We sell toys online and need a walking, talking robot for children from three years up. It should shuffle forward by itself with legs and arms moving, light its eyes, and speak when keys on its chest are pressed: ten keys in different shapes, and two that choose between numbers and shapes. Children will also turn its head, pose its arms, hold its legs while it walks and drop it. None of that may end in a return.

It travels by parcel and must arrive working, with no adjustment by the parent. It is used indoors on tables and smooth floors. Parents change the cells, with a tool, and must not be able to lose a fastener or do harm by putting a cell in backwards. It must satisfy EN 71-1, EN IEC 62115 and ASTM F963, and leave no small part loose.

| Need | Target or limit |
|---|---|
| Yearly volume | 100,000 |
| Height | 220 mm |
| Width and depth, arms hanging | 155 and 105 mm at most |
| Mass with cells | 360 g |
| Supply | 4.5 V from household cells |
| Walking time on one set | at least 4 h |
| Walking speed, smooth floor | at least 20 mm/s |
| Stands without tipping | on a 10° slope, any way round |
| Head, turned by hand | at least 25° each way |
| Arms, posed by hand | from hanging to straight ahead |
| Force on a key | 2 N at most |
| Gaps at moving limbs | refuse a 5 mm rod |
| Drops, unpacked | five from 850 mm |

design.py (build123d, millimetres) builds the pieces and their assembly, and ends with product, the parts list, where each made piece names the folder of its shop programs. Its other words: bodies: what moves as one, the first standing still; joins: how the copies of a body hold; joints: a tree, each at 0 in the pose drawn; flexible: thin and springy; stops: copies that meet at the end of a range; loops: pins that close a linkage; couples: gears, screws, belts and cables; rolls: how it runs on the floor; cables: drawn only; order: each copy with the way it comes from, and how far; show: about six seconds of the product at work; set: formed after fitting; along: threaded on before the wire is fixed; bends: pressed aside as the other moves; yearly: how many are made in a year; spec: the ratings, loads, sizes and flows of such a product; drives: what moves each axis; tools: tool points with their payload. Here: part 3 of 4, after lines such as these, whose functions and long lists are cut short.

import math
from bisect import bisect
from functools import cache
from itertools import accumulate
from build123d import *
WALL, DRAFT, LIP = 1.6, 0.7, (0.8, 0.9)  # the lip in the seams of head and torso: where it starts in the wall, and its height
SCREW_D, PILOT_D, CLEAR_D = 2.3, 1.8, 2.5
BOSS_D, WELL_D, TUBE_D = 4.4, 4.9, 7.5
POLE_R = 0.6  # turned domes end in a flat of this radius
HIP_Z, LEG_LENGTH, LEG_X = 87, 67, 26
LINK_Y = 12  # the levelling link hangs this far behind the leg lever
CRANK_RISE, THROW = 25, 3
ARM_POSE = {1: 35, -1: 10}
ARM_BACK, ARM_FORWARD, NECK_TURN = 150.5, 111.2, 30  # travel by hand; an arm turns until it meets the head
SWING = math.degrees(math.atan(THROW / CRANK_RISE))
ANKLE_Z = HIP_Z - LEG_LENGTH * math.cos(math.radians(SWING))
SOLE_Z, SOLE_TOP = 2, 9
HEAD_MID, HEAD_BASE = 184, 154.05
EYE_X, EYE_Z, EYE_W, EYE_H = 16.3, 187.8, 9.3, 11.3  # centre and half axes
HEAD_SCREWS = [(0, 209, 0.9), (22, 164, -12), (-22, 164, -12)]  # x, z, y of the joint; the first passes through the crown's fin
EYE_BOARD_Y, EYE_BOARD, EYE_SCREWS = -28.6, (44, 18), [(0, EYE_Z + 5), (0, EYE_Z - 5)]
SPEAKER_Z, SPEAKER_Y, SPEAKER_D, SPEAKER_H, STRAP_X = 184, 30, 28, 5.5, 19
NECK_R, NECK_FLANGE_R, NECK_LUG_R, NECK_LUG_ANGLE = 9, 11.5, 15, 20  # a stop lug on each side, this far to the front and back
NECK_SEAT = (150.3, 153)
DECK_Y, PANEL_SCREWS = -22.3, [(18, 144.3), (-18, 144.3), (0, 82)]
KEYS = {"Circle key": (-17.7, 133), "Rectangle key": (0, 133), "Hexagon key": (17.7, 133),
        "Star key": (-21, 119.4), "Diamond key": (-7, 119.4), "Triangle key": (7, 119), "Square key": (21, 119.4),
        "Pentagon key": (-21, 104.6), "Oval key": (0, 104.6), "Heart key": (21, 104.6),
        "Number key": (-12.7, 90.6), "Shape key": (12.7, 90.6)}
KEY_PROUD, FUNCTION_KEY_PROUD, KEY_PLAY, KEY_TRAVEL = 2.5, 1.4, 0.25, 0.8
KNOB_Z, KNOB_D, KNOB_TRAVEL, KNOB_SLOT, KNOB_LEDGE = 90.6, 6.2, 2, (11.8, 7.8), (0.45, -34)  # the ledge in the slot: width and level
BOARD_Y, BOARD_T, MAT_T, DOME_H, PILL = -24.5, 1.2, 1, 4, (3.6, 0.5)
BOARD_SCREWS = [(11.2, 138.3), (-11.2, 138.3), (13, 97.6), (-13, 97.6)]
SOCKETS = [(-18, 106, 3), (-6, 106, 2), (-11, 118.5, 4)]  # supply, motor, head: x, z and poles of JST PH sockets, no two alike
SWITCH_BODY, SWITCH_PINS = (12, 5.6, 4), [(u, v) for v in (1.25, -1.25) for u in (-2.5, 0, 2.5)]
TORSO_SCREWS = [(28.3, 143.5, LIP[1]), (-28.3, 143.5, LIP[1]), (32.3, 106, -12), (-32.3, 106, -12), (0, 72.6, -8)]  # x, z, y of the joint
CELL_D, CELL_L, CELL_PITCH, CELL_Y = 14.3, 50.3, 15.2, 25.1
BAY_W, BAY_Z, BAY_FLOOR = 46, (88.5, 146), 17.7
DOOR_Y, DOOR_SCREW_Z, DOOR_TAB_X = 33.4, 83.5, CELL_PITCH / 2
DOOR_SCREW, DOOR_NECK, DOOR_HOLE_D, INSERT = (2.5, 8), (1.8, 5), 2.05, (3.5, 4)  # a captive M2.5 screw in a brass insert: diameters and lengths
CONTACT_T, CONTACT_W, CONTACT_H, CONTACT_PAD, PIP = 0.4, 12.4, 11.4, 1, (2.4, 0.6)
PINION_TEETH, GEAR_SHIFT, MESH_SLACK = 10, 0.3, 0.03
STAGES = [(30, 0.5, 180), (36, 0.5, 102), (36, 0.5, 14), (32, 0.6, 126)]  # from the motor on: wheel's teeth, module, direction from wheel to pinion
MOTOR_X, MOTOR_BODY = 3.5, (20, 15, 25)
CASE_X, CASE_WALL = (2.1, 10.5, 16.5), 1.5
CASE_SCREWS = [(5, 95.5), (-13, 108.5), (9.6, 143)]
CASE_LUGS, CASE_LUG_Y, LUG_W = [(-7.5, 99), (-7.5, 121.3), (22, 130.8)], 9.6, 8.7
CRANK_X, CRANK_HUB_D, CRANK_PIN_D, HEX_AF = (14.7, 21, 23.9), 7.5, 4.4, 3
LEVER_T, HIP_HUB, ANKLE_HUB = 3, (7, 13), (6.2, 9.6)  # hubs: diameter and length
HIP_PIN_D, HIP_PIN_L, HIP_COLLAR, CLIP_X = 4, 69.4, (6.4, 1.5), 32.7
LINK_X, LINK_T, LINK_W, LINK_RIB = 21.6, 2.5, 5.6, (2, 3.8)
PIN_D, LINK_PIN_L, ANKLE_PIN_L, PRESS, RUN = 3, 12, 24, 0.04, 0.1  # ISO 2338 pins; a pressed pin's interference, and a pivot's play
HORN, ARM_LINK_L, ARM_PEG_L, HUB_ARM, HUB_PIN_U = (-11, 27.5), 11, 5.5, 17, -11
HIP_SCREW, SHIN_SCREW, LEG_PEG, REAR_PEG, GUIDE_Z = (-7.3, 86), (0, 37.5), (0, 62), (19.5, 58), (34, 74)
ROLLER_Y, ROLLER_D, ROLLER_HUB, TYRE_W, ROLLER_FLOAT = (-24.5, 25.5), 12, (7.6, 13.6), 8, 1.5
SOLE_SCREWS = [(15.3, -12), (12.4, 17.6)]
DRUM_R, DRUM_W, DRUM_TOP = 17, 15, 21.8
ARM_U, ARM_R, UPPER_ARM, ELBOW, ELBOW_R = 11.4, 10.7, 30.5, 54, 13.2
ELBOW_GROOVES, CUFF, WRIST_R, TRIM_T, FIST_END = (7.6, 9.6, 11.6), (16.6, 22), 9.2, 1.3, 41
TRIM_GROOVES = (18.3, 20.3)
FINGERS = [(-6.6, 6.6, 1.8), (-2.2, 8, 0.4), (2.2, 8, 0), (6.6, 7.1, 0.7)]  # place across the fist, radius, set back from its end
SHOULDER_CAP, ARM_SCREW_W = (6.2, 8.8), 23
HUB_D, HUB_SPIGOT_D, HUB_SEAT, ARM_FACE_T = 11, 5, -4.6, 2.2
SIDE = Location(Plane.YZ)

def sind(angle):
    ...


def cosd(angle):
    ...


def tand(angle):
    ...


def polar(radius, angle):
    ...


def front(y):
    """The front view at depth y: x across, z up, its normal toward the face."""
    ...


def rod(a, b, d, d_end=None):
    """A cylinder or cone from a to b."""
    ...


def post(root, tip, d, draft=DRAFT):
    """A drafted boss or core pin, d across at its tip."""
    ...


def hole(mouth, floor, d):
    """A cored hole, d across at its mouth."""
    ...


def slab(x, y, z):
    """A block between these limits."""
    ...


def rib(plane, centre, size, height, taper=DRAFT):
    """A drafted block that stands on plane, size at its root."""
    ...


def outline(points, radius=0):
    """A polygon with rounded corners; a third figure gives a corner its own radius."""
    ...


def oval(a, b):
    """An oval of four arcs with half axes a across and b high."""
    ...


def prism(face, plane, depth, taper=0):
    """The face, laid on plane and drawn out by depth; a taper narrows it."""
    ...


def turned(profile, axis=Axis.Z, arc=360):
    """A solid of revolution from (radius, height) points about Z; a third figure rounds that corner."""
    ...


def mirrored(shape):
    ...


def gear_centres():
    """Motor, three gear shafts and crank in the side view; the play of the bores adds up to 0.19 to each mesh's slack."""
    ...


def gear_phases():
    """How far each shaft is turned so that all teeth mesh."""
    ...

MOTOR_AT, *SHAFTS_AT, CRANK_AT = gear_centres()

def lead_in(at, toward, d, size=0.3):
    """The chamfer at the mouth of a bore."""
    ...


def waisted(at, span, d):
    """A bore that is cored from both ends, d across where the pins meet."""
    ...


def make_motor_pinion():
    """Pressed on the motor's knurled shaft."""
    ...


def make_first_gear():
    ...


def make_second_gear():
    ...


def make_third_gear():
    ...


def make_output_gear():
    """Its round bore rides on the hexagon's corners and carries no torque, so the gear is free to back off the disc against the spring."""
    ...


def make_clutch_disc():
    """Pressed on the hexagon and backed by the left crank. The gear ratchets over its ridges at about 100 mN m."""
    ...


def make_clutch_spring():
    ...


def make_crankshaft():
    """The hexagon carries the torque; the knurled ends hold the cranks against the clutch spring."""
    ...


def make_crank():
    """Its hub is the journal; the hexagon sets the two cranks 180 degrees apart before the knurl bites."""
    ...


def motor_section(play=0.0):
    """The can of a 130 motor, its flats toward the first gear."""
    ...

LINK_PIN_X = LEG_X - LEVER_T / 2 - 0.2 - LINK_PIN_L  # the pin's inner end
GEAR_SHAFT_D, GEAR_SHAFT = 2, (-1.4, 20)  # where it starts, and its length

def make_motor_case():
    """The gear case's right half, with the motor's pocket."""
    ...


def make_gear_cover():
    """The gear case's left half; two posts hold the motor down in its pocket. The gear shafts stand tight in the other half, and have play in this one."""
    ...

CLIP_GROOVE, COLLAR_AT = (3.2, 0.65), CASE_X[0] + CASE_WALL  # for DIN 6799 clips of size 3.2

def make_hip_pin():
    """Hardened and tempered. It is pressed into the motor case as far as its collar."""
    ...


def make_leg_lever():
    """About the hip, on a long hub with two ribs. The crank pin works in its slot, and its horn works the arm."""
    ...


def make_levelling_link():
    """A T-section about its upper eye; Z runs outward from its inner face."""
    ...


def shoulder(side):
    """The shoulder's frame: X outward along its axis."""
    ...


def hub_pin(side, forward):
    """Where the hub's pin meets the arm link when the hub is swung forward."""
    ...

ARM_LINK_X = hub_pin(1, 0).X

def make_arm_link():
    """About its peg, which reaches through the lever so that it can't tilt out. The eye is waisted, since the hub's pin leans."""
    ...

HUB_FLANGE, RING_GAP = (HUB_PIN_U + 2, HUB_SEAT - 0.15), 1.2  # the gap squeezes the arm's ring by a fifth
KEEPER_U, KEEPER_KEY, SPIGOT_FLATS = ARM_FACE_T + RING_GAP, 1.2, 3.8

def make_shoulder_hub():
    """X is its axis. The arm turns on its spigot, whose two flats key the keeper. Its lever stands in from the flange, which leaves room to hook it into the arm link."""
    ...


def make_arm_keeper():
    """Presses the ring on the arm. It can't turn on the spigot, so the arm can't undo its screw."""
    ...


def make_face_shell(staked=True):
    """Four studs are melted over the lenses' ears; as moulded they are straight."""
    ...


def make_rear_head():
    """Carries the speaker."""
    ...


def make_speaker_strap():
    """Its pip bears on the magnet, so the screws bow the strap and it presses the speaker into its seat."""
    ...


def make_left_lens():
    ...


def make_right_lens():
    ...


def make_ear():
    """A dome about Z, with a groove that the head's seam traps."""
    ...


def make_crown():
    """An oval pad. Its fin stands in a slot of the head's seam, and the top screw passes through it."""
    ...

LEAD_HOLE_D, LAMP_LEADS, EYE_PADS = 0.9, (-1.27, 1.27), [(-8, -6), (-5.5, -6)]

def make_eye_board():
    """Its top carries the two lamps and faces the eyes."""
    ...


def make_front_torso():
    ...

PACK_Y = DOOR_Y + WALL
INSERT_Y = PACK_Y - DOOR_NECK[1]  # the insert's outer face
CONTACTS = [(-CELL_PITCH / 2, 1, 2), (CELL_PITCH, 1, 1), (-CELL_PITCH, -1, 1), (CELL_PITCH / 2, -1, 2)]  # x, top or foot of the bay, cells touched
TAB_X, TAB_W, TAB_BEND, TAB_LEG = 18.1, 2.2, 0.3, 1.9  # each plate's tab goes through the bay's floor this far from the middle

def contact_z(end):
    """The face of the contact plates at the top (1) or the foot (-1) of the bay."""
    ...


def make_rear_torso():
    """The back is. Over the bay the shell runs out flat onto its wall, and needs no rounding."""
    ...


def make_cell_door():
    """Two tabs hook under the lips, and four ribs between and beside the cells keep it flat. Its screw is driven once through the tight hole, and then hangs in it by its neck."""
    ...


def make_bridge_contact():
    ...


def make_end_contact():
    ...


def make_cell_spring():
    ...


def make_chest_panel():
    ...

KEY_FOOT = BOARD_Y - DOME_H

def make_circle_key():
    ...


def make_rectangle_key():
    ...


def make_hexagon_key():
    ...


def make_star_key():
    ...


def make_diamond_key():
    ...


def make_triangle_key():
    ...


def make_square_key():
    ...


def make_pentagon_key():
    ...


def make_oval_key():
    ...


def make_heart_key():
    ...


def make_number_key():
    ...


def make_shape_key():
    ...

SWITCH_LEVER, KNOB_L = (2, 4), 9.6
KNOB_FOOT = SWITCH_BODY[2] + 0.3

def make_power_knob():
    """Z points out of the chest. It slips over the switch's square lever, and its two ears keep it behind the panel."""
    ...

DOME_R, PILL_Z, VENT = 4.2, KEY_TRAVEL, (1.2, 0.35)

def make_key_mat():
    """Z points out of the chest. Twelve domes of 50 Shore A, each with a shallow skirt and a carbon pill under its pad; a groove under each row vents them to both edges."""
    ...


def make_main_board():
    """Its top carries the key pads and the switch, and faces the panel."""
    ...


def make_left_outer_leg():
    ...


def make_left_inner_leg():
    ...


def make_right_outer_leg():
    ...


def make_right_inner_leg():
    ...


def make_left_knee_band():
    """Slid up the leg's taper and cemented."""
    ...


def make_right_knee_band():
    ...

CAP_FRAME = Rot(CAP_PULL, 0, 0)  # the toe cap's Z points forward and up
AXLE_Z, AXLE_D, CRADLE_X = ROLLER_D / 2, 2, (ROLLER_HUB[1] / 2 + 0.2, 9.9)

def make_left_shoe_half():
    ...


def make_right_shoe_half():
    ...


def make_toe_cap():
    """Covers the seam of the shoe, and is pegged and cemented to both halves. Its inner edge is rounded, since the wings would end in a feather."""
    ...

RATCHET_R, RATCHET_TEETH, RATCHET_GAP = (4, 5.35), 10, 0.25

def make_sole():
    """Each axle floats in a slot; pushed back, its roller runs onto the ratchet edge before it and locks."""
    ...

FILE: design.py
def make_roller():
    """The hub of a roller, fluted for its tyre, with its ratchet ring."""
    (d, length), (root, tip), step = ROLLER_HUB, RATCHET_R, 360 / RATCHET_TEETH
    with BuildPart() as roller:
        add(turned([(0, -length / 2), (d / 2 - 0.5, -length / 2), (d / 2 - 0.1, -length / 2 + 0.6), (d / 2 + 0.06, TYRE_W / 2), (0, TYRE_W / 2)]))
        with PolarLocations(d / 2 + 0.5, RATCHET_TEETH):
            add(rod((0, 0, TYRE_W / 2), (0, 0, -length / 2 - 0.2), 1.7, 2.1), mode=Mode.SUBTRACT)
        with BuildSketch(Plane.XY.offset(TYRE_W / 2)):
            Polygon(*(polar(r, 181 + step * k + a) for k in range(RATCHET_TEETH) for r, a in ((root, -10), (root, 0), (tip, 0), (tip, 4))), align=None)
        extrude(amount=(length - TYRE_W) / 2, dir=(0, 0, 1))
        add([waisted((0, 0), (-length / 2, length / 2), AXLE_D + 0.14), lead_in((0, 0, length / 2), (0, 0, -1), AXLE_D + 0.28)], mode=Mode.SUBTRACT)
    return roller.part


def make_tyre():
    """Stretched 0.6 onto its roller."""
    bore, half = ROLLER_HUB[0] / 2 - 0.3, TYRE_W / 2
    with BuildPart() as tyre:
        add(turned([(bore, -half), (ROLLER_D / 2, -half, 0.6), (ROLLER_D / 2, half, 0.6), (bore, half)]))
    return tyre.part


# ---------------------------------------------------------------- Arms

def forearm(side):
    """In the arm's frame; Z runs from the elbow to the knuckles."""
    return Pos(ARM_U, 0, -UPPER_ARM) * Rot(side * (180 - ELBOW), 0, 0)


FOREARM = forearm(1)
ELBOW_LEG = ELBOW_R * tand(ELBOW / 2)
WRIST_SCREW = tuple((FOREARM * Pos(0, 0, CUFF[1] + 0.4)).position)[1:]
ARM_SCREWS = [(0, -ARM_SCREW_W), WRIST_SCREW]


def drum(wall=0.0):
    """The shoulder's drum, with its domed outer face."""
    face = ARM_FACE_T * wall / WALL if wall > 0 else 0
    with BuildPart() as solid:
        with BuildSketch(Plane.XY):
            with BuildLine():
                Polyline((DRUM_TOP - wall, POLE_R), (DRUM_TOP - wall, 0), (face, 0), (face, DRUM_R - 1 - wall), (face + 0.8, DRUM_R - 0.25 - wall), (ARM_U, DRUM_R - wall), (DRUM_W - wall / 3, DRUM_R - 0.15 - wall))
                flank = ThreePointArc((DRUM_W - wall / 3, DRUM_R - 0.15 - wall), (DRUM_TOP - 3 - wall * 0.8, 13 - wall * 0.6), (DRUM_TOP - 1.1 - wall, 8.2 - wall * 0.3))
                RadiusArc(flank @ 1, (DRUM_TOP - wall, POLE_R), 31 - wall)
            make_face()
        revolve(axis=Axis.X)
    return Rot(90, 0, 0) * solid.part


def limb(wall=0.0):
    """Upper arm, elbow and forearm; the outer one has the elbow's grooves and the seat for the wrist trim."""
    r, knee = ARM_R - wall, UPPER_ARM - ELBOW_LEG
    grooves = [p for s in ELBOW_GROOVES for p in ((r, s - 0.4), (r - 0.45, s - 0.15), (r - 0.45, s + 0.15), (r, s + 0.4))] if not wall else []
    outside = [(r, CUFF[0] - 3.6), (WRIST_R + 0.6, CUFF[0]), (WRIST_R, CUFF[0]), (WRIST_R, CUFF[1]), (8.2, CUFF[1] + 1), (8.2, CUFF[1] + 3)]
    inside = [(r, CUFF[0] - 4), (WRIST_R - wall, CUFF[0] - 1), (WRIST_R - wall, CUFF[1] - 1), (8.2 - wall, CUFF[1] + 0.3), (7.7 - wall, FIST_END - 7.8), (3, FIST_END - 3.4)]
    wrist = inside if wall else outside
    with BuildPart() as solid:
        with BuildSketch(Plane((ARM_U, 0, 0), x_dir=(0, 1, 0), z_dir=(-1, 0, 0))):
            with BuildLine():
                flank = TangentArc((r, knee), (r - 3.2, 6), tangent=(0, -1))
                Polyline(flank @ 1, (0, 6), (0, knee), (r, knee))
            make_face()
        revolve(axis=Axis((ARM_U, 0, 0), (0, 0, 1)))
        add(Solid.revolve(Face(Wire.make_circle(r, Plane((ARM_U, 0, -knee), x_dir=(0, 1, 0)))), ELBOW, Axis((0, -ELBOW_R, -knee), (-1, 0, 0))))
        add(FOREARM * Rot(0, 0, -90) * turned([(0, ELBOW_LEG), (r, ELBOW_LEG), *grooves, *wrist, (0, wrist[-1][1])]))
    return solid.part


def fist():
    """The back of the hand, four curled fingers, and the thumb on their inner side."""
    thumb = outline([(1, CUFF[1] + 3.4), (7.2, CUFF[1] + 3), (7.2, FIST_END - 4.4), (1.4, FIST_END - 5)], 2.7)
    with BuildPart() as pad:
        extrude(Plane.YZ * thumb, 9.6, dir=(-1, 0, 0))
        fillet(pad.faces().sort_by(Axis.X)[0].edges(), 2.3)
    with BuildPart() as hand:
        add(Rot(0, 0, -90) * turned([(0, CUFF[1] + 0.5), (7.6, CUFF[1] + 0.5), (9.4, CUFF[1] + 4.6, 6), (7.7, FIST_END - 7, 3), (0, FIST_END - 4)]))
        for across, radius, reach in FINGERS:
            add(Pos(0, across, FIST_END - reach - radius) * Rot(90, 0, 0) * Rot(0, 0, -90) * turned([(0, -2.5), (radius, -2.5, 2.1), (radius, 2.5, 2.1), (0, 2.5)]))
        add(pad.part)
    return FOREARM * hand.part


def arm_wells(extra=0.0):
    return [post((-3, *at), (ARM_U - WALL + extra, *at), WELL_D - 0.2 + 2 * extra) for at in ARM_SCREWS]


@cache
def arm_envelope(wall=0.0):
    with BuildPart() as arm:
        add([drum(wall), limb(wall)])
        if not wall:
            add(fist())
    return arm.part


@cache
def arm_half(side):
    """The outer (1) or inner (-1) half of the left arm."""
    far, peg = ARM_U + side * 14, (0, DRUM_R - 5)
    with BuildPart() as room:
        add([arm_envelope(WALL), FOREARM * rib(Plane.YZ.offset(0.5), (4.2, CUFF[1] + 8.8), (3, 7.6), -7.8)])
        add([post((far, *at), (ARM_U - side, *at), BOSS_D if side > 0 else TUBE_D - 0.3) for at in ARM_SCREWS], mode=Mode.SUBTRACT)
        add(post((far, *peg), (ARM_U - side, *peg), 4 if side > 0 else 3.2), mode=Mode.SUBTRACT)
    with BuildPart() as half:
        add(arm_envelope())
        add(room.part, mode=Mode.SUBTRACT)
        split(bisect_by=Plane.YZ.offset(ARM_U), keep=Keep.TOP if side > 0 else Keep.BOTTOM)
        if side > 0:
            add([hole((ARM_U, *at), (ARM_U + 7.6, *at), PILOT_D) for at in ARM_SCREWS] + [hole((ARM_U, *peg), (ARM_U + 5, *peg), 2.1)], mode=Mode.SUBTRACT)
            add(shoulder_cap_pegs(2.3), mode=Mode.SUBTRACT)
        else:
            add(hole((ARM_U - 0.3, *peg), (ARM_U + 2.8, *peg), 2))
            add(arm_wells() + [rod((0, *at), (ARM_U + 1, *at), CLEAR_D) for at in ARM_SCREWS], mode=Mode.SUBTRACT)
            add(rod((-1, 0, 0), (4, 0, 0), HUB_SPIGOT_D + 0.2), mode=Mode.SUBTRACT)
    return half.part


def make_left_outer_arm():
    return arm_half(1)


def make_left_inner_arm():
    return arm_half(-1)


def make_right_outer_arm():
    with BuildPart() as half:
        add(mirrored(arm_half(1)))
    return half.part


def make_right_inner_arm():
    with BuildPart() as half:
        add(mirrored(arm_half(-1)))
    return half.part


def shoulder_cap_pegs(d):
    return [rod((DRUM_TOP - 2.8, 0, z), (DRUM_TOP + 0.3, 0, z), d) for z in (4, -4)]


def make_shoulder_cap():
    """An oval on the shoulder's dome, pegged and cemented."""
    with BuildPart() as cap:
        add(prism(oval(*SHOULDER_CAP), Plane.YZ.offset(18), 8))
        add(drum(-1.05), mode=Mode.INTERSECT)
        add(drum(-0.05), mode=Mode.SUBTRACT)
        add(shoulder_cap_pegs(2.2))
    return cap.part


def wrist_trim():
    """Half a ring about Z, on the side of -X, with two fine grooves; it is cemented round the wrist."""
    bore, start, end = WRIST_R + 0.03, CUFF[0] + 0.05, CUFF[1]
    r = bore + TRIM_T
    grooves = [p for s in TRIM_GROOVES for p in ((r, s - 0.3), (r - 0.25, s), (r, s + 0.3))]
    return Rot(0, 0, 90) * turned([(bore, start), (r + 0.1, start, 0.4), *grooves, (r, end, 0.5), (bore, end)], arc=180)


def make_outer_wrist_trim():
    with BuildPart() as trim:
        add(mirrored(wrist_trim()))
    return trim.part


def make_inner_wrist_trim():
    """Notched for the wrist screw's well."""
    with BuildPart() as trim:
        add(wrist_trim())
        add(rod((0, 0, CUFF[1] + 0.4), (-15, 0, CUFF[1] + 0.4), WELL_D + 0.2), mode=Mode.SUBTRACT)
    return trim.part


# ---------------------------------------------------------------- Bought parts

def revolved(profile):
    with BuildPart() as part:
        add(turned(profile))
    return part.part


def make_screw(length):
    """Pan head with a cross recess, self-tapping."""
    r = SCREW_D / 2
    with BuildPart() as screw:
        add(turned([(0, -length), (0.25, -length), (r, 1.84 - length), (r, 0), (2.2, 0), (2.2, 1.1), (1.45, 1.9), (0, 1.9)]))
        with BuildSketch(Plane.XY.offset(1)):
            Rectangle(2.4, 0.5)
            Rectangle(0.5, 2.4)
        extrude(amount=1, mode=Mode.SUBTRACT)
    return screw.part


def make_pin(d, length):
    return revolved([(0, 0), (0.4 * d, 0), (d / 2, 0.1 * d), (d / 2, length - 0.1 * d), (0.4 * d, length), (0, length)])


def make_door_screw():
    """Pan head with a cross recess; the shank is necked behind a short thread, after DIN 7964."""
    (d, length), (neck_d, neck_l) = DOOR_SCREW, DOOR_NECK
    with BuildPart() as screw:
        add(turned([(0, -length), (d / 2 - 0.3, -length), (d / 2, 0.3 - length), (d / 2, -neck_l), (neck_d / 2, -neck_l), (neck_d / 2, 0), (d, 0), (d, 0.9), (1.45, 2.1), (0, 2.1)]))
        with BuildSketch(Plane.XY.offset(1)):
            Rectangle(2.6, 0.5)
            Rectangle(0.5, 2.6)
        extrude(amount=1.1, mode=Mode.SUBTRACT)
    return screw.part


def make_insert():
    return revolved([(DOOR_SCREW[0] / 2, 0), (DOOR_SCREW[0] / 2, -INSERT[1]), (INSERT[0] / 2, -INSERT[1]), (INSERT[0] / 2, 0)])


def make_clip():
    """Open toward +X."""
    with BuildPart() as clip:
        with BuildSketch():
            Circle(3.5)
            Circle(CLIP_GROOVE[0] / 2, mode=Mode.SUBTRACT)
            Rectangle(4, 2.7, align=(Align.MIN, Align.CENTER), mode=Mode.SUBTRACT)
        extrude(amount=0.6)
    return clip.part


def make_o_ring(bore, cord):
    with BuildPart() as ring:
        Torus((bore + cord) / 2, cord / 2)
    return ring.part


def make_cell():
    r, shoulder_ = CELL_D / 2, CELL_L - 1.2
    return revolved([(0, 0), (r - 0.4, 0), (r, 0.5), (r, shoulder_ - 0.5), (r - 0.4, shoulder_), (2.55, shoulder_), (2.55, CELL_L), (0, CELL_L)])


MOTOR_TAGS, MOTOR_TAG_END = (6.5, -6.5), -MOTOR_BODY[2] - 3.6


def make_motor():
    """A 130 can with its two solder tags; the shaft leaves along Z."""
    length = MOTOR_BODY[2]
    with BuildPart() as motor:
        extrude(motor_section(), length, dir=(0, 0, -1))
        add([rod((0, 0, -length), (0, 0, -length - 2), 10), rod((0, 0, 0), (0, 0, 1.6), 6)])
        add([slab((-1, 1), (v - 0.2, v + 0.2), (-length, MOTOR_TAG_END)) for v in MOTOR_TAGS])
        add(rod((0, 0, 2), (0, 0, -length), 2.06), mode=Mode.SUBTRACT)
    return motor.part


def make_motor_shaft():
    """Its end has a straight knurl of 2.2 mm, which is drawn plain"""
    return revolved([(0, 0.05 - MOTOR_BODY[2]), (1, 0.05 - MOTOR_BODY[2]), (1, 9.3), (0.8, 9.5), (0, 9.5)])


def make_capacitor():
    """A ceramic disc whose leads lie on the ends of the motor's tags."""
    with BuildPart() as capacitor:
        add(turned([(0, -1.8), (2.4, -1.8, 0.8), (2.4, 0.6, 0.8), (0, 0.6)]))
        add(rod((0, MOTOR_TAGS[0] + 0.6, -0.25), (0, MOTOR_TAGS[1] - 0.6, -0.25), 0.5))
    return capacitor.part


SPEAKER_RIM, SPEAKER_TAGS = 2.2, [(-3, -10), (3, -10)]


def make_speaker():
    """Z runs from its front to the magnet."""
    r = SPEAKER_D / 2
    with BuildPart() as speaker:
        add(turned([(0, 0.6), (4, 1.4), (r - 1.5, 0.6), (r - 1.5, 0), (r, 0), (r, SPEAKER_RIM), (6.5, SPEAKER_RIM + 0.6), (6.5, SPEAKER_H), (0, SPEAKER_H)]))
        add([slab((u - 1.2, u + 1.2), (v - 1.2, v + 1.2), (2, SPEAKER_RIM + 0.8)) for u, v in SPEAKER_TAGS])
    return speaker.part


def make_lamp():
    with BuildPart() as lamp:
        add(turned([(0, 0), (2.9, 0), (2.9, 1), (2.5, 1), (2.5, 8.6, 2.4), (0, 8.6)]))
        add([rod((u, 0, 0), (u, 0, -BOARD_T - 1), 0.55) for u in LAMP_LEADS])
    return lamp.part


def make_switch():
    length, width, height = SWITCH_BODY
    with BuildPart() as switch:
        Box(length, width, height, align=(Align.CENTER, Align.CENTER, Align.MIN))
        with BuildSketch(Plane.XY.offset(height)):
            Rectangle(SWITCH_LEVER[0] + 2 * KNOB_TRAVEL, SWITCH_LEVER[0] + 0.1)
        extrude(amount=-2, mode=Mode.SUBTRACT)
        add([rod((*at, 0), (*at, -BOARD_T - 1.2), 0.6) for at in SWITCH_PINS])
    return switch.part


def make_switch_lever():
    side, reach = SWITCH_LEVER
    with BuildPart() as lever:
        with BuildSketch(Plane.XY.offset(SWITCH_BODY[2] - 2)):
            Rectangle(side, side)
        extrude(amount=2 + reach)
    return lever.part


SOCKET_H, PLUG_H = 6.6, 8.6


def plug_section(poles, play=0.0):
    """JST PH, 2 mm pitch, with its key."""
    with BuildSketch() as plug:
        Rectangle(2 * poles + 1.8 + 2 * play, 3.4 + 2 * play)
        with Locations((0, 1.9)):
            Rectangle(2 * poles - 1.8 + 2 * play, 1.2)
    return plug.face()


def make_socket(poles):
    with BuildPart() as socket:
        Box(2 * poles + 4, 5, SOCKET_H, align=(Align.CENTER, Align.CENTER, Align.MIN))
        extrude(Plane.XY.offset(1.8) * plug_section(poles, -0.015), SOCKET_H, dir=(0, 0, 1), mode=Mode.SUBTRACT)
    return socket.part


def make_plug(poles):
    with BuildPart() as plug:
        extrude(Plane.XY.offset(1.8) * plug_section(poles), PLUG_H - 1.8, dir=(0, 0, 1))
    return plug.part


# ---------------------------------------------------------------- Where the pieces stand

SIDES = {1: "Left", -1: "Right"}
X, Y, Z = Vector(1, 0, 0), Vector(0, 1, 0), Vector(0, 0, 1)
PHASES = gear_phases()


def facing(point, way):
    """A place whose Z points that way."""
    return Location(Plane(point, z_dir=way))


def on_front(y, x=0, z=0):
    return Location(front(y)) * Pos(x, z)


def on_shaft(centre, x=0, turn=0):
    return SIDE * Pos(*centre, x) * Rot(0, 0, turn)


def leg(side):
    return Pos(0, 0, HIP_Z) * Rot(-side * SWING, 0, 0) * Pos(0, 0, -HIP_Z)


def levelling(side):
    return Pos(side * LINK_X, LINK_Y, HIP_Z) * Rot(-side * SWING, 0, 0) * Rot(0, 0, 90 - 90 * side) * SIDE


def foot(side):
    return Pos(side * LEG_X, -side * LEG_LENGTH * sind(SWING), 0)


def horn(side):
    return (leg(side) * Pos(side * ARM_LINK_X, HORN[0], HIP_Z + HORN[1])).position


def hub_swing(side):
    """How far forward the arm link holds the hub."""
    forward = 0
    for _ in range(30):
        span = hub_pin(side, forward) - horn(side)
        forward += math.degrees((math.hypot(span.Y, span.Z) - ARM_LINK_L) / HUB_ARM)
    return forward


def arm_link(side):
    span = hub_pin(side, hub_swing(side)) - horn(side)
    return Location(Plane(horn(side), x_dir=(0, span.Y, span.Z), z_dir=X * side))


def arm(side):
    return shoulder(side) * Rot(-side * ARM_POSE[side], 0, 0)


def hub_place(side):
    return shoulder(side) * Rot(-side * hub_swing(side), 0, 0)


def on_spigot(side, u):
    return hub_place(side) * Pos(u, 0, 0) * Rot(0, 90, 0)


def contact(x, end):
    return Pos(x, BAY_FLOOR, contact_z(end)) * Rot(0, 90 - 90 * end, 0)


def on_board_back(x, z):
    return on_front(BOARD_Y + BOARD_T, x, z) * Rot(0, 180, 0)


CELLS = [(CELL_PITCH, 1), (0, -1), (-CELL_PITCH, 1)]  # x, and the way that plus points
ROLLERS = [foot(side) * Pos(0, y, AXLE_Z) * SIDE for side in SIDES for y in ROLLER_Y]
RING_Z = NECK_SEAT[1] + 0.56

SCREWS = {
    "Case screw": (12, [on_shaft(at, CASE_X[2]) for at in CASE_SCREWS]),
    "Lug screw": (8, [on_front(CASE_LUG_Y - 1.7, x, z) for x, z in CASE_LUGS]),
    "Torso screw": (8, [facing((x, joint + WALL, z), Y) for x, z, joint in TORSO_SCREWS]),
    "Panel screw": (8, [facing((x, DECK_Y + WALL, z), Y) for x, z in PANEL_SCREWS]),
    "Board screw": (8, [facing((x, BOARD_Y + BOARD_T, z), Y) for x, z in BOARD_SCREWS]),
    "Crown screw": (12, [facing((x, joint + WALL, z), Y) for x, z, joint in HEAD_SCREWS[:1]]),
    "Head screw": (8, [facing((x, joint + WALL, z), Y) for x, z, joint in HEAD_SCREWS[1:]]),
    "Eye screw": (8, [facing((x, EYE_BOARD_Y + BOARD_T, z), Y) for x, z in EYE_SCREWS]),
    "Strap screw": (8, [on_front(SPEAKER_Y - SPEAKER_H - WALL, side * STRAP_X, SPEAKER_Z) for side in SIDES]),
    "Hip screw": (8, [leg(side) * facing((side * (LEG_X + 4 + WALL), *HIP_SCREW), X * side) for side in SIDES]),
    "Shin screw": (12, [leg(side) * facing((side * (LEG_X - LEVER_T / 2 - WALL), *SHIN_SCREW), X * -side) for side in SIDES]),
    "Sole screw": (8, [foot(side) * facing((way * x, y, SOLE_TOP - 2.2), -Z) for side in SIDES for x, y in SOLE_SCREWS for way in (1, -1)]),
    "Arm screw": (8, [arm(side) * facing((ARM_U - WALL, side * y, z), -X) for side in SIDES for y, z in ARM_SCREWS]),
    "Clamp screw": (8, [on_spigot(side, KEEPER_U + KEEPER_KEY + WALL) for side in SIDES]),
}


def screws(name):
    length, places = SCREWS[name]
    screw = make_screw(length)
    return [place * screw for place in places]


if __name__ == "__main__":
    crank, lever, link, short_link, hub = make_crank(), make_leg_lever(), make_levelling_link(), make_arm_link(), make_shoulder_hub()
    left_half, right_half, toe_cap, sole, roller, tyre = make_left_shoe_half(), make_right_shoe_half(), make_toe_cap(), make_sole(), make_roller(), make_tyre()
    ear, shoulder_cap, bridge, end_contact = make_ear(), make_shoulder_cap(), make_bridge_contact(), make_end_contact()
    thin_pin, ankle_pin, pill = make_pin(AXLE_D, GEAR_SHAFT[1]), make_pin(PIN_D, ANKLE_PIN_L), revolved([(0, 0), (PILL[0] / 2, 0), (PILL[0] / 2, PILL[1]), (0, PILL[1])])
    assembly = Compound(children=[
        Location() * make_front_torso(),  # Front torso-1
        Location() * make_rear_torso(),  # Rear torso-1
        Location() * make_cell_door(),  # Cell door-1
        *[contact(x, end) * bridge for x, end, cells in CONTACTS if cells == 2],  # Bridge contact
        *[contact(x, end) * end_contact for x, end, cells in CONTACTS if cells == 1],  # End contact
        *[facing((x, CELL_Y, contact_z(-plus)), Z * plus) * make_cell_spring() for x, plus in CELLS],  # Cell spring
        *[facing((x, CELL_Y, contact_z(plus) - plus * (CELL_L + PIP[1])), Z * plus) * make_cell() for x, plus in CELLS],  # Cell
        Location() * make_chest_panel(),  # Chest panel-1
        Location() * make_circle_key(),  # Circle key-1
        Location() * make_rectangle_key(),  # Rectangle key-1
        Location() * make_hexagon_key(),  # Hexagon key-1
        Location() * make_star_key(),  # Star key-1
        Location() * make_diamond_key(),  # Diamond key-1
        Location() * make_triangle_key(),  # Triangle key-1
        Location() * make_square_key(),  # Square key-1
        Location() * make_pentagon_key(),  # Pentagon key-1
        Location() * make_oval_key(),  # Oval key-1
        Location() * make_heart_key(),  # Heart key-1
        Location() * make_number_key(),  # Number key-1
        Location() * make_shape_key(),  # Shape key-1
        on_front(BOARD_Y - KNOB_FOOT, 0, KNOB_Z) * make_power_knob(),  # Power knob-1
        on_front(BOARD_Y) * make_key_mat(),  # Key mat-1
        *[on_front(BOARD_Y - PILL_Z, x, z) * pill for x, z in KEYS.values()],  # Carbon pill
        on_front(BOARD_Y + BOARD_T) * make_main_board(),  # Main board-1
        on_front(BOARD_Y, 0, KNOB_Z) * make_switch(),  # Slide switch-1
        on_front(BOARD_Y, 0, KNOB_Z) * make_switch_lever(),  # Switch lever-1
        *[on_board_back(x, z) * make_socket(poles) for x, z, poles in SOCKETS[:1]],  # Three-pole socket
        *[on_board_back(x, z) * make_plug(poles) for x, z, poles in SOCKETS[:1]],  # Three-pole plug
        *[on_board_back(x, z) * make_socket(poles) for x, z, poles in SOCKETS[1:2]],  # Two-pole socket
        *[on_board_back(x, z) * make_plug(poles) for x, z, poles in SOCKETS[1:2]],  # Two-pole plug
        *[on_board_back(x, z) * make_socket(poles) for x, z, poles in SOCKETS[2:]],  # Four-pole socket
        *[on_board_back(x, z) * make_plug(poles) for x, z, poles in SOCKETS[2:]],  # Four-pole plug
        SIDE * make_motor_case(),  # Motor case-1
        SIDE * make_gear_cover(),  # Gear cover-1
        on_shaft(MOTOR_AT, MOTOR_X) * make_motor(),  # Motor-1
        on_shaft(MOTOR_AT, MOTOR_X) * make_motor_shaft(),  # Motor shaft-1
        on_shaft(MOTOR_AT, MOTOR_X + MOTOR_TAG_END) * make_capacitor(),  # Motor capacitor-1
        on_shaft(MOTOR_AT, turn=PHASES[0]) * make_motor_pinion(),  # Motor pinion-1
        *[on_shaft(at, GEAR_SHAFT[0]) * thin_pin for at in SHAFTS_AT],  # Gear shaft
        on_shaft(SHAFTS_AT[0], turn=PHASES[1]) * make_first_gear(),  # First gear-1
        on_shaft(SHAFTS_AT[1], turn=PHASES[2]) * make_second_gear(),  # Second gear-1
        on_shaft(SHAFTS_AT[2], turn=PHASES[3]) * make_third_gear(),  # Third gear-1
        on_shaft(CRANK_AT) * make_output_gear(),  # Output gear-1
        on_shaft(CRANK_AT) * make_clutch_disc(),  # Clutch disc-1
        on_shaft(CRANK_AT, -CRANK_X[0]) * make_clutch_spring(),  # Clutch spring-1
        on_shaft(CRANK_AT) * make_crankshaft(),  # Crankshaft-1
        *[on_shaft(CRANK_AT) * Rot(0, 90 - 90 * side, 0) * crank for side in SIDES],  # Crank
        on_shaft((0, HIP_Z)) * make_hip_pin(),  # Hip pin-1
        *[on_shaft((0, HIP_Z), side * (CLIP_X + CLIP_GROOVE[1] / 2) - 0.3, -90) * make_clip() for side in SIDES],  # Hip clip
        *[facing((side * LINK_PIN_X, LINK_Y, HIP_Z), X * side) * make_pin(PIN_D, LINK_PIN_L) for side in SIDES],  # Link pin
        *[leg(side) * Pos(side * LEG_X, 0, HIP_Z) * SIDE * lever for side in SIDES],  # Leg lever
        *[levelling(side) * link for side in SIDES],  # Levelling link
        leg(1) * make_left_outer_leg(),  # Left outer leg-1
        leg(1) * make_left_inner_leg(),  # Left inner leg-1
        leg(1) * make_left_knee_band(),  # Left knee band-1
        leg(-1) * make_right_outer_leg(),  # Right outer leg-1
        leg(-1) * make_right_inner_leg(),  # Right inner leg-1
        leg(-1) * make_right_knee_band(),  # Right knee band-1
        *[foot(side) * left_half for side in SIDES],  # Left shoe half
        *[foot(side) * right_half for side in SIDES],  # Right shoe half
        *[foot(side) * CAP_FRAME * toe_cap for side in SIDES],  # Toe cap
        *[foot(side) * sole for side in SIDES],  # Sole
        *[foot(side) * on_shaft((y, ANKLE_Z), -ANKLE_PIN_L / 2) * ankle_pin for side in SIDES for y in (0, LINK_Y)],  # Ankle pin
        *[place * Pos(0, 0, -GEAR_SHAFT[1] / 2) * thin_pin for place in ROLLERS],  # Axle
        *[place * roller for place in ROLLERS],  # Roller
        *[place * tyre for place in ROLLERS],  # Tyre
        *[arm_link(side) * short_link for side in SIDES],  # Arm link
        *[hub_place(side) * hub for side in SIDES],  # Shoulder hub
        *[on_spigot(side, KEEPER_U - RING_GAP / 2) * make_o_ring(HUB_SPIGOT_D, 1.5) for side in SIDES],  # Arm ring
        *[on_spigot(side, KEEPER_U) * make_arm_keeper() for side in SIDES],  # Arm keeper
        arm(1) * make_left_inner_arm(),  # Left inner arm-1
        arm(1) * make_left_outer_arm(),  # Left outer arm-1
        arm(-1) * Rot(0, 0, 180) * make_right_inner_arm(),  # Right inner arm-1
        arm(-1) * Rot(0, 0, 180) * make_right_outer_arm(),  # Right outer arm-1
        *[arm(side) * shoulder_cap for side in SIDES],  # Shoulder cap
        *[arm(side) * forearm(side) * make_inner_wrist_trim() for side in SIDES],  # Inner wrist trim
        *[arm(side) * forearm(side) * make_outer_wrist_trim() for side in SIDES],  # Outer wrist trim
        Location() * make_face_shell(),  # Face shell-1
        Location() * make_rear_head(),  # Rear head-1
        Location() * make_crown(),  # Crown-1
        *[Pos(0, 0, HEAD_MID) * Rot(0, 90 * side, 0) * ear for side in SIDES],  # Ear
        Location() * make_left_lens(),  # Left lens-1
        Location() * make_right_lens(),  # Right lens-1
        on_front(EYE_BOARD_Y + BOARD_T, 0, EYE_Z) * make_eye_board(),  # Eye board-1
        *[on_front(EYE_BOARD_Y, side * EYE_X, EYE_Z) * make_lamp() for side in SIDES],  # Eye lamp
        on_front(SPEAKER_Y, 0, SPEAKER_Z) * make_speaker(),  # Speaker-1
        on_front(SPEAKER_Y - SPEAKER_H, 0, SPEAKER_Z) * make_speaker_strap(),  # Speaker strap-1
        Pos(0, 0, RING_Z) * make_o_ring(2 * NECK_R, 1.5),  # Friction ring-1
        *[screw for screw in screws("Case screw")],  # Case screw
        *[screw for screw in screws("Lug screw")],  # Lug screw
        *[screw for screw in screws("Torso screw")],  # Torso screw
        facing((0, INSERT_Y, DOOR_SCREW_Z), Y) * make_insert(),  # Door insert-1
        facing((0, PACK_Y, DOOR_SCREW_Z), Y) * make_door_screw(),  # Door screw-1
        *[screw for screw in screws("Panel screw")],  # Panel screw
        *[screw for screw in screws("Board screw")],  # Board screw
        *[screw for screw in screws("Crown screw")],  # Crown screw
        *[screw for screw in screws("Head screw")],  # Head screw
        *[screw for screw in screws("Eye screw")],  # Eye screw
        *[screw for screw in screws("Strap screw")],  # Strap screw
        *[screw for screw in screws("Hip screw")],  # Hip screw
        *[screw for screw in screws("Shin screw")],  # Shin screw
        *[screw for screw in screws("Sole screw")],  # Sole screw
        *[screw for screw in screws("Arm screw")],  # Arm screw
        *[screw for screw in screws("Clamp screw")],  # Clamp screw
    ])


# ---------------------------------------------------------------- The product

WHITE, TURQUOISE = "#f6f6f8 plastic", "#35b8d6 plastic"
MADE = {
    ("ABS", WHITE): ["Front torso", "Rear torso", "Cell door", *KEYS, "Power knob", "Face shell", "Rear head", "Speaker strap", "Left shoe half", "Right shoe half",
                     *(f"{hand} {half} {limb_}" for hand in SIDES.values() for half in ("inner", "outer") for limb_ in ("arm", "leg"))],
    ("ABS", TURQUOISE): ["Chest panel", "Crown", "Ear", "Shoulder cap", "Inner wrist trim", "Outer wrist trim", "Left knee band", "Right knee band", "Toe cap", "Sole"],
    ("ABS", "#d8d8d4 plastic"): ["Motor case", "Gear cover"],
    ("acetal (POM)", "#eeece0 plastic"): ["Motor pinion", "First gear", "Second gear", "Third gear", "Output gear", "Clutch disc", "Crank",
                                          "Leg lever", "Levelling link", "Arm link", "Shoulder hub", "Arm keeper", "Roller"],
    ("PC", "#101c24 tinted plastic"): ["Left lens", "Right lens"],
    ("silicone", "grey rubber"): ["Key mat"],
    ("rubber NR", "black rubber"): ["Tyre"],
    ("steel DC01", "nickel"): ["Bridge contact", "End contact"],
    ("spring steel", "nickel"): ["Cell spring"],
    ("spring steel", "steel"): ["Clutch spring"],
    ("free-cutting steel 11SMnPb30", "steel"): ["Crankshaft"],
    ("bolt steel 23MnB4", "steel"): ["Hip pin"],
    ("FR4", "green"): ["Main board", "Eye board"],
}
MOTOR, SWITCH = "brushed DC motor size 130 with knurled shaft, 3 to 6 V, 9000 rpm at 4.5 V 0.3 A", "slide switch DPDT on-off-on, 30 V 1 A"
PLUGS = {"Two": 2, "Three": 3, "Four": 4}
BOUGHT = {
    **{name: {"bought": f"TAPPING {SCREW_D}x{length}"} for name, (length, _) in SCREWS.items()},
    "Gear shaft": {"bought": "ISO2338 2x20"}, "Axle": {"bought": "ISO2338 2x20"}, "Ankle pin": {"bought": f"ISO2338 {PIN_D}x{ANKLE_PIN_L}"}, "Link pin": {"bought": f"ISO2338 {PIN_D}x{LINK_PIN_L}"},
    "Door screw": {"bought": "captive pan head screw M2.5 x 8, necked to DIN 7964", "material": "steel", "finish": "zinc steel", "grams": 0.45,
                   "threads": [{"male": True, "d": DOOR_SCREW[0], "pitch": 0.45, "from": [0, 0, -DOOR_NECK[1]], "to": [0, 0, -DOOR_SCREW[1]]}]},
    "Door insert": {"bought": "INSERT M2.5x4"}, "Hip clip": {"bought": "DIN6799 3.2"}, "Cell": {"bought": "CELL AA", "grams": 23},
    **{name: {"bought": f"ORING {size}", "material": "silicone", "finish": "light grey rubber"} for name, size in (("Friction ring", "18x1.5"), ("Arm ring", "5x1.5"))},
    "Motor": {"bought": MOTOR, "material": "steel", "finish": "zinc steel", "grams": 15},
    "Motor shaft": {"bought": MOTOR, "material": "steel", "finish": "steel", "grams": 0.8},
    "Motor capacitor": {"bought": "ceramic disc capacitor 100 nF 50 V", "material": "ceramic", "finish": "#c8873c plastic", "grams": 0.1},
    "Speaker": {"bought": "speaker 28 mm, 8 ohm 0.5 W", "material": "steel", "finish": "zinc steel", "grams": 5},
    "Eye lamp": {"bought": "LED lamp 5 mm blue, 3 V 20 mA", "material": "epoxy", "finish": "clear", "grams": 0.3},
    "Slide switch": {"bought": SWITCH, "material": "steel", "finish": "blackened steel", "grams": 0.8},
    "Switch lever": {"bought": SWITCH, "material": "PA6", "finish": "black plastic", "grams": 0.1},
    "Carbon pill": {"bought": "conductive carbon contact pill 3.6 x 0.5", "material": "carbon", "finish": "black rubber", "grams": 0.01},  # carbon-filled silicone
    **{f"{word}-pole {kind}": {"bought": f"JST PH {kind}, {poles} poles, 2 A", "material": "PA6", "finish": "white plastic", "grams": 0.1 * poles}
       for word, poles in PLUGS.items() for kind in ("socket", "plug")},
}


def xyz(point):
    return [round(v, 4) for v in point]


def copies(name, first, last=None):
    return [f"{name}-{k}" for k in (range(first, last + 1) if last else range(1, first + 1))]


def ones(*names):
    return [f"{name}-1" for name in names]


def hinge(name, on, at, axis=X, **more):
    return {"name": name, "type": "hinge", "on": on, "moves": name, "at": xyz(at), "axis": xyz(axis), **more}


def slide(name, on, at, axis, travel, **more):
    return {**hinge(name, on, at, axis, range=travel, **more), "type": "slide"}


def put(what, way=None, travel=40, **more):
    return {"put": [what] if isinstance(what, str) else what, **({"from": xyz(way), "travel": travel} if way is not None else {}), **more}


def group(name, *steps):
    return {"group": name, "steps": list(steps)}


def shoulder_axis(side):
    return shoulder(side).x_axis.direction


CASE_HALVES = {1: "Gear cover-1", -1: "Motor case-1"}


def limb_parts(side):
    """Bodies, joins, joints, stops and loops of one side's leg and arm."""
    hand, n, name = SIDES[side], 1 if side > 0 else 2, SIDES[side].lower()
    hip, ankle = Vector(side * LEG_X, 0, HIP_Z), foot(side).position + Z * ANKLE_Z
    stride, forward_axis, posed = sorted([-side * 0.05, side * (2 * SWING + 0.05)]), shoulder_axis(side) * -side, ARM_POSE[side]
    swing = sorted([0, hub_swing(-side) - hub_swing(side)])
    bodies = {
        f"{name} hip": [f"Leg lever-{n}", *ones(f"{hand} outer leg", f"{hand} inner leg", f"{hand} knee band"), f"Hip screw-{n}", f"Shin screw-{n}"],
        f"{name} link": [f"Levelling link-{n}"],
        f"{name} ankle": [f"{piece}-{n}" for piece in ("Left shoe half", "Right shoe half", "Toe cap", "Sole")] + copies("Ankle pin", 2 * n - 1, 2 * n) + copies("Sole screw", 4 * n - 3, 4 * n),
        f"{name} arm link": [f"Arm link-{n}"],
        f"{name} shoulder": [f"{piece}-{n}" for piece in ("Shoulder hub", "Arm ring", "Arm keeper", "Clamp screw")],
        f"{name} arm": [*ones(f"{hand} inner arm", f"{hand} outer arm"), f"Shoulder cap-{n}", f"Inner wrist trim-{n}", f"Outer wrist trim-{n}", *copies("Arm screw", 2 * n - 1, 2 * n)]}
    joins = [[f"{hand} knee band-1", f"{hand} outer leg-1", "glue"], [f"Toe cap-{n}", f"Left shoe half-{n}", "glue"], [f"Toe cap-{n}", f"Right shoe half-{n}", "glue"],
             [f"Shoulder cap-{n}", f"{hand} outer arm-1", "glue"], [f"Outer wrist trim-{n}", f"{hand} outer arm-1", "glue"], [f"Inner wrist trim-{n}", f"{hand} inner arm-1", "glue"],
             [f"Crank-{n}", "Crankshaft-1", "press"], [f"{hand} lens-1", "Face shell-1", "stake"], [f"Eye lamp-{n}", "Eye board-1", "solder"],
             *([pin, CASE_HALVES[side], "press"] for pin in ("Hip pin-1", f"Link pin-{n}")),
             *([pin, f"{half} shoe half-{n}", "press"] for pin in copies("Ankle pin", 2 * n - 1, 2 * n) for half in SIDES.values())]
    joints = [hinge(f"{name} hip", "torso", hip, range=stride), hinge(f"{name} link", "torso", hip + Y * LINK_Y - X * side * 3, range=stride),
              hinge(f"{name} ankle", f"{name} hip", ankle, range=sorted(-a for a in stride)),
              {**hinge(f"{name} arm link", f"{name} hip", horn(side), range={"turn": [-5, 5], "slide": [-0.15, 0.15]}), "type": "turn-slide"},
              hinge(f"{name} shoulder", "torso", shoulder(side).position, forward_axis, range=[swing[0] - 0.1, swing[1] + 0.1]),
              hinge(f"{name} arm", f"{name} shoulder", shoulder(side).position, forward_axis, range=[-ARM_BACK - posed, ARM_FORWARD - posed], holds_by=[f"Arm ring-{n}", f"{hand} inner arm-1"])]
    stops = [{"joint": f"{name} arm", "at": end - posed, "between": ones(f"{hand} inner arm", shell)} for end, shell in ((-ARM_BACK, "Rear head"), (ARM_FORWARD, "Face shell"))]
    loops = [{"between": [f"{name} hip", "crank"], "type": "slot", "at": xyz(hip + Vector(0, side * THROW, CRANK_RISE)), "axis": xyz(X), "along": xyz((0, side * sind(SWING), cosd(SWING)))},
             {"between": [f"{name} link", f"{name} ankle"], "at": xyz(ankle + Y * LINK_Y), "axis": xyz(X)},
             {"between": [f"{name} arm link", f"{name} shoulder"], "at": xyz(hub_pin(side, hub_swing(side))), "axis": xyz(X)}]
    for k in (2 * n - 1, 2 * n):
        bodies.update({f"axle {k}": [f"Axle-{k}"], f"roller {k}": [f"Roller-{k}", f"Tyre-{k}"]})
        joins.append([f"Tyre-{k}", f"Roller-{k}", "press"])
        # The floor rolls each axle to and fro in its slot, onto the ratchet edge and off it.
        joints += [slide(f"axle {k}", f"{name} ankle", ROLLERS[k - 1].position, -Y, [0, ROLLER_FLOAT], holds_by="load"), hinge(f"roller {k}", f"axle {k}", ROLLERS[k - 1].position)]
    return bodies, joins, joints, stops, loops


def leg_steps(side):
    """One side's leg, built aside and hung on the hip pin."""
    hand, n, name, out = SIDES[side], 1 if side > 0 else 2, SIDES[side].lower(), X * side
    outer, inner = (f"{SIDES[way]} shoe half-{n}" for way in (side, -side))
    return [group(f"{name} sole", put(f"Sole-{n}"),
                  *(step for k in (2 * n - 1, 2 * n) for step in (group(f"roller {k}", put(f"Roller-{k}"), put(f"Tyre-{k}", -X, 15), put(f"Axle-{k}", X, 20)), put(f"@roller {k}", Z, 15)))),
            group(f"{name} pins", put(outer), put(copies("Ankle pin", 2 * n - 1, 2 * n), -out, 30)),
            group(f"{name} leg", put(f"{hand} outer leg-1"), put(f"Leg lever-{n}", -out), put(f"Hip screw-{n}", out), put(f"Levelling link-{n}", -out),
                  put(f"{hand} inner leg-1", -out), put(f"Shin screw-{n}", -out), put(f"{hand} knee band-1", -leg(side).z_axis.direction, 50),
                  put(f"@{name} pins", out), put(inner, -out), put(f"Toe cap-{n}", CAP_FRAME.z_axis.direction, 12), put(f"@{name} sole", -Z, 20), put(copies("Sole screw", 4 * n - 3, 4 * n), -Z, 20)),
            put(f"@{name} leg", out), put(f"Hip clip-{n}", path=[[0, 0, 12], xyz(out * 25)])]


def arm_steps(side):
    """One side's arm, built aside. Its hub is hooked into the link, which hangs plumb from its peg, and is swung down into the rear shell's bearing."""
    hand, n, name, out, axis = SIDES[side], 1 if side > 0 else 2, SIDES[side].lower(), X * side, shoulder_axis(side)
    return [put(f"Arm link-{n}", path=[xyz(out * ARM_PEG_L), [0, -30, 0]]),
            group(f"{name} arm", put(f"Shoulder hub-{n}"), *(put(copy, axis, 25) for copy in (f"{hand} inner arm-1", f"Arm ring-{n}", f"Arm keeper-{n}", f"Clamp screw-{n}", f"{hand} outer arm-1")),
                  put(copies("Arm screw", 2 * n - 1, 2 * n), -axis, 25), put(f"Inner wrist trim-{n}", -axis, 15), put([f"Outer wrist trim-{n}", f"Shoulder cap-{n}"], axis, 15)),
            put(f"@{name} arm", turn={"at": xyz(hub_pin(side, hub_swing(side))), "axis": xyz(axis * side), "angle": 40}, path=[xyz(axis * 3.1), [0, -50, 0]])]


LEFT, RIGHT = limb_parts(1), limb_parts(-1)
GEARS = ["rotor", "first gear", "second gear", "third gear", "crank"]
GEAR_COPIES = ones("Motor pinion", "First gear", "Second gear", "Third gear", "Output gear")
CRANK_RPM = 9000 / math.prod(teeth / PINION_TEETH for teeth, _, _ in STAGES)
PLUG_Y, WIRE_D, LANE = BOARD_Y + BOARD_T + PLUG_H, 0.9, 1.1
HANK, HANK_R = (-9.5, 92), 8.6  # every lead has about 100 mm to spare here, so that the chest lies beside the back while it is plugged
LOST = 5.5  # a foot rolls back about this far before its ratchets lock
STEP = 2 * (2 * LEG_LENGTH * sind(SWING) - LOST)  # forward travel in one turn of the crank


def wire(colour, *points):
    """Through (body, point, direction), or (point, direction) in the torso."""
    return {"d": WIRE_D, "finish": f"{colour} plastic", "through": [[p[0] if len(p) > 2 else "torso", xyz(p[-2]), xyz(Vector(p[-1]).normalized())] for p in points]}


def pole(socket, number):
    x, z, poles = SOCKETS[socket]
    return x + 2 * number - poles - 1, PLUG_Y, z


def hank(radius, y, start, end, advance):
    """Spare wire, wound about Y below the plugs between two angles; it moves on by advance a turn."""
    way = 1 if end > start else -1
    return [((HANK[0] + radius * cosd(a), y + advance * abs(a - start) / 360, HANK[1] + radius * sind(a)), (-way * sind(a), 0, way * cosd(a))) for a in range(start, end + way, 90 * way)]


def head_wire(number, colour, end):
    """From the head's plug down into a long loop, up before the motor, over it, and through the flange's notch into the neck."""
    lane = LANE * (number - 2.5)
    down, up, foot = -11.5 + lane, -1.6 - lane, 86
    loop = [((down, -11, 114), -Z), ((down, -15.5, 97), -Z), ((down, -15.5, foot), -Z), (((down + up) / 2, -15.5, foot - (up - down) / 2), X), ((up, -15.5, foot), Z)]
    over = [((up, -13.8, 106), Z), ((up, -18.6, 124), Z), ((up, -18.6, 143.5), Z), ((-lane, -13, 149), Y), ((-lane, -8, 149), Y), ((-lane, -4, 153), Z)]
    return wire(colour, (pole(2, number), Y), *loop, *over, ("neck", (-lane, 2.4 * lane - 1, 162), Z), ("neck", *end))


def contact_tab(end):
    return end * TAB_X, BAY_FLOOR - WALL - CONTACT_T, contact_z(end) - end * 1.6


def motor_tag(k):
    return MOTOR_X + MOTOR_TAG_END + 0.6, MOTOR_AT[0] - 1, MOTOR_AT[1] + MOTOR_TAGS[k]


def motor_wire(k, colour, *rest):
    """From the motor's plug round a turn and a half of spare wire, up the front of the crank's tube, and out over the leg lever to a tag."""
    (x, _, z), radius = pole(1, k + 1), HANK_R + LANE * k
    lane = HANK[0] - radius + 2 * LANE
    up = [((lane - 0.8, -8.8, 99.5), (0.3, 0.4, 1)), ((lane, -5.9, z), Z), ((lane, -5.9, CRANK_AT[1]), Z)]
    return wire(colour, (pole(1, k + 1), Y), ((x + 2.4, -11.55, z - 5.2), (0.7, -0.3, -1)), *hank(radius, -11.6, 0, -540, LANE), *up, *rest, (motor_tag(1 - k), Y))


def supply_wire(k, colour, start, end):
    """From a contact along the bay's back, forward under the motor, and round a turn and a half of spare wire to the supply's plug."""
    radius = HANK_R + LANE * k
    x = HANK[0] - radius
    return wire(colour, *start, ((x - 2, 6, 121.6), -Y), ((x - 1, -2, 121.6), -Y), ((x, -6.4, 116), -Z), *hank(radius, -5.6, 180, 720, -LANE), *end, (pole(0, 3 - 2 * k), -Y))


product = {
    "name": "Walking keypad robot",
    "yearly": 100000,
    "pieces": {**{name: {"folder": name.lower().replace(" ", "_"), "material": material, "finish": finish, **({"set": True} if name in ("Face shell", "Bridge contact", "End contact") else {}),
                         **({"flexible": True} if name == "Speaker strap" else {})}
                  for (material, finish), names in MADE.items() for name in names}, **BOUGHT},
    "bodies": {
        "torso": ones("Rear torso", "Front torso", "Motor case", "Gear cover"),
        "rotor": ones("Motor shaft", "Motor pinion"), **{name: [copy] for name, copy in zip(GEARS[1:4], GEAR_COPIES[1:4])},
        "crank": ones("Crankshaft", "Output gear", "Clutch disc", "Clutch spring") + copies("Crank", 2),
        **LEFT[0], **RIGHT[0],
        "neck": ones("Face shell", "Rear head", "Crown", "Left lens", "Right lens", "Eye board", "Speaker", "Speaker strap", "Friction ring")
                + copies("Ear", 2) + copies("Eye lamp", 2) + copies("Eye screw", 2) + copies("Strap screw", 2) + copies("Head screw", 2) + ones("Crown screw"),
        **{name.lower(): ones(name) for name in KEYS},
        "power": ones("Switch lever", "Power knob")},
    "joins": [*LEFT[1], *RIGHT[1], ["Motor pinion-1", "Motor shaft-1", "press"], ["Clutch disc-1", "Crankshaft-1", "press"], ["Door insert-1", "Rear torso-1", "press"],
              ["Motor capacitor-1", "Motor-1", "solder"], ["Slide switch-1", "Main board-1", "solder"],
              *([copy, "Key mat-1", "overmould"] for copy in copies("Carbon pill", len(KEYS))),
              # A plug is held by its friction lock and pulls out by hand
              *([f"{word}-pole {kind}-1", other, how] for word in PLUGS for kind, other, how in (("socket", "Main board-1", "solder"), ("plug", f"{word}-pole socket-1", "press"))),
              ["Cell spring-1", "Bridge contact-2", "solder"], ["Cell spring-2", "Bridge contact-1", "solder"], ["Cell spring-3", "End contact-2", "solder"]],
    "joints": [*(hinge(name, "torso", (CASE_X[1], *centre)) for name, centre in zip(GEARS[::-1], gear_centres()[::-1])), *LEFT[2], *RIGHT[2],
               hinge("neck", "torso", (0, 0, NECK_SEAT[1]), Z, range=[-NECK_TURN, NECK_TURN], holds_by=["Friction ring-1", "Rear torso-1"]),
               *(slide(name.lower(), "torso", (x, KEY_FOOT - 7, z), Y, [0, KEY_TRAVEL]) for name, (x, z) in KEYS.items()),
               slide("power", "torso", (0, BOARD_Y - SWITCH_BODY[2], KNOB_Z), X, [-KNOB_TRAVEL, KNOB_TRAVEL], holds_by=ones("Switch lever", "Slide switch"))],
    "stops": [*LEFT[3], *RIGHT[3], *({"joint": "neck", "at": side * NECK_TURN, "between": ones("Rear head", "Rear torso")} for side in SIDES),
              *({"joint": name.lower(), "at": KEY_TRAVEL, "between": ones(name, "Key mat")} for name in KEYS)],
    "loops": [*LEFT[4], *RIGHT[4]],
    "couples": [{"follows": GEARS[k], "drive": GEARS[k + 1], "ratio": -STAGES[k][0] / PINION_TEETH, "between": GEAR_COPIES[k:k + 2]} for k in (3, 2, 1, 0)],
    "bends": [["Key mat-1", f"{name}-1"] for name in KEYS],
    "rolls": {"along": [0, -1, 0], "wheels": [[f"roller {k}", f"Tyre-{k}"] for k in range(1, 5)]},
    "tools": [{"on": f"{hand} outer arm-1", "at": xyz((arm(side) * forearm(side) * Pos(0, 0, FIST_END)).position), "payload_kg": 0} for side, hand in SIDES.items()],  # the fists are closed
    # 0.8 mN m through 124:1 at 90 % a stage; the clutch sets the peak.
    "drives": [{"joint": "crank", "by": ones("Motor", "Motor shaft"), "rated": 0.06, "peak": 0.1, "speed": round(6 * CRANK_RPM)}],
    # Supply: three AA cells, 4.5 V, 0.3 A walking and 1 A at most; red and black lead to J1 (three poles), then the resettable fuse F1, Q4 and the slide switch, which cuts everything.
    # A cell that is put in backwards is kept off its contact by the bay's guards; Q4 blocks a supply that is wired the wrong way round.
    # Motor: from J2 (two poles), behind its own resettable fuse F2, which holds 0.35 A and opens at the stall's 1 A; transistor Q1 with a flyback diode.
    # Speaker: Q2, from J3 (four poles). Eye lamps: Q3, from J3, with a resistor each on the eye board.
    # Keys: a 3 x 4 matrix on the main board, read by the speech controller. There are no brakes, encoders or other sensors.
    # A bead of glue holds the motor's and the supply's leads on the crank's tube, away from the crank and the leg lever
    "cables": [
        supply_wire(0, "red", [(contact_tab(1), (0, -0.4, 1)), ((14.4, 15.5, 147.2), -X), ((1, 15.5, 147.2), -X), ((-9, 14.6, 140), (-1, 0, -1.3)), ((-19, 12, 125), (-0.3, -0.5, -1))], [((-9.5, -7.8, 101.5), (-1, 0, 0.3))]),
        supply_wire(1, "black", [(contact_tab(-1), (-0.3, -0.3, 1)), ((-21.6, 14.8, 104), Z), ((-21.6, 14.8, 114), Z)], [((-9.5, -7.8, 103.2), (-1, 0, 0.4)), ((-15.5, -8.4, 106.6), (-1, 0, 0.2))]),
        motor_wire(0, "yellow", ((-17.5, -9, 121), (-1, -0.6, 1)), ((-24, -13.4, 126), (-0.4, -0.1, 1))),
        motor_wire(1, "green", ((-18.5, -12, 120), (-0.5, -1, 0.9)), ((-25.5, -17, 130), (-0.2, 0, 1)), ((-25, -15, 139), (0, 0.3, 1))),
        *(head_wire(number, colour, ((u, EYE_BOARD_Y + BOARD_T, EYE_Z + v), -Y)) for number, colour, (u, v) in zip((1, 2), ("red", "blue"), EYE_PADS)),
        *(head_wire(number, "white", ((u, SPEAKER_Y - SPEAKER_RIM - 0.8, SPEAKER_Z + v), Y)) for number, (u, v) in zip((4, 3), SPEAKER_TAGS))],
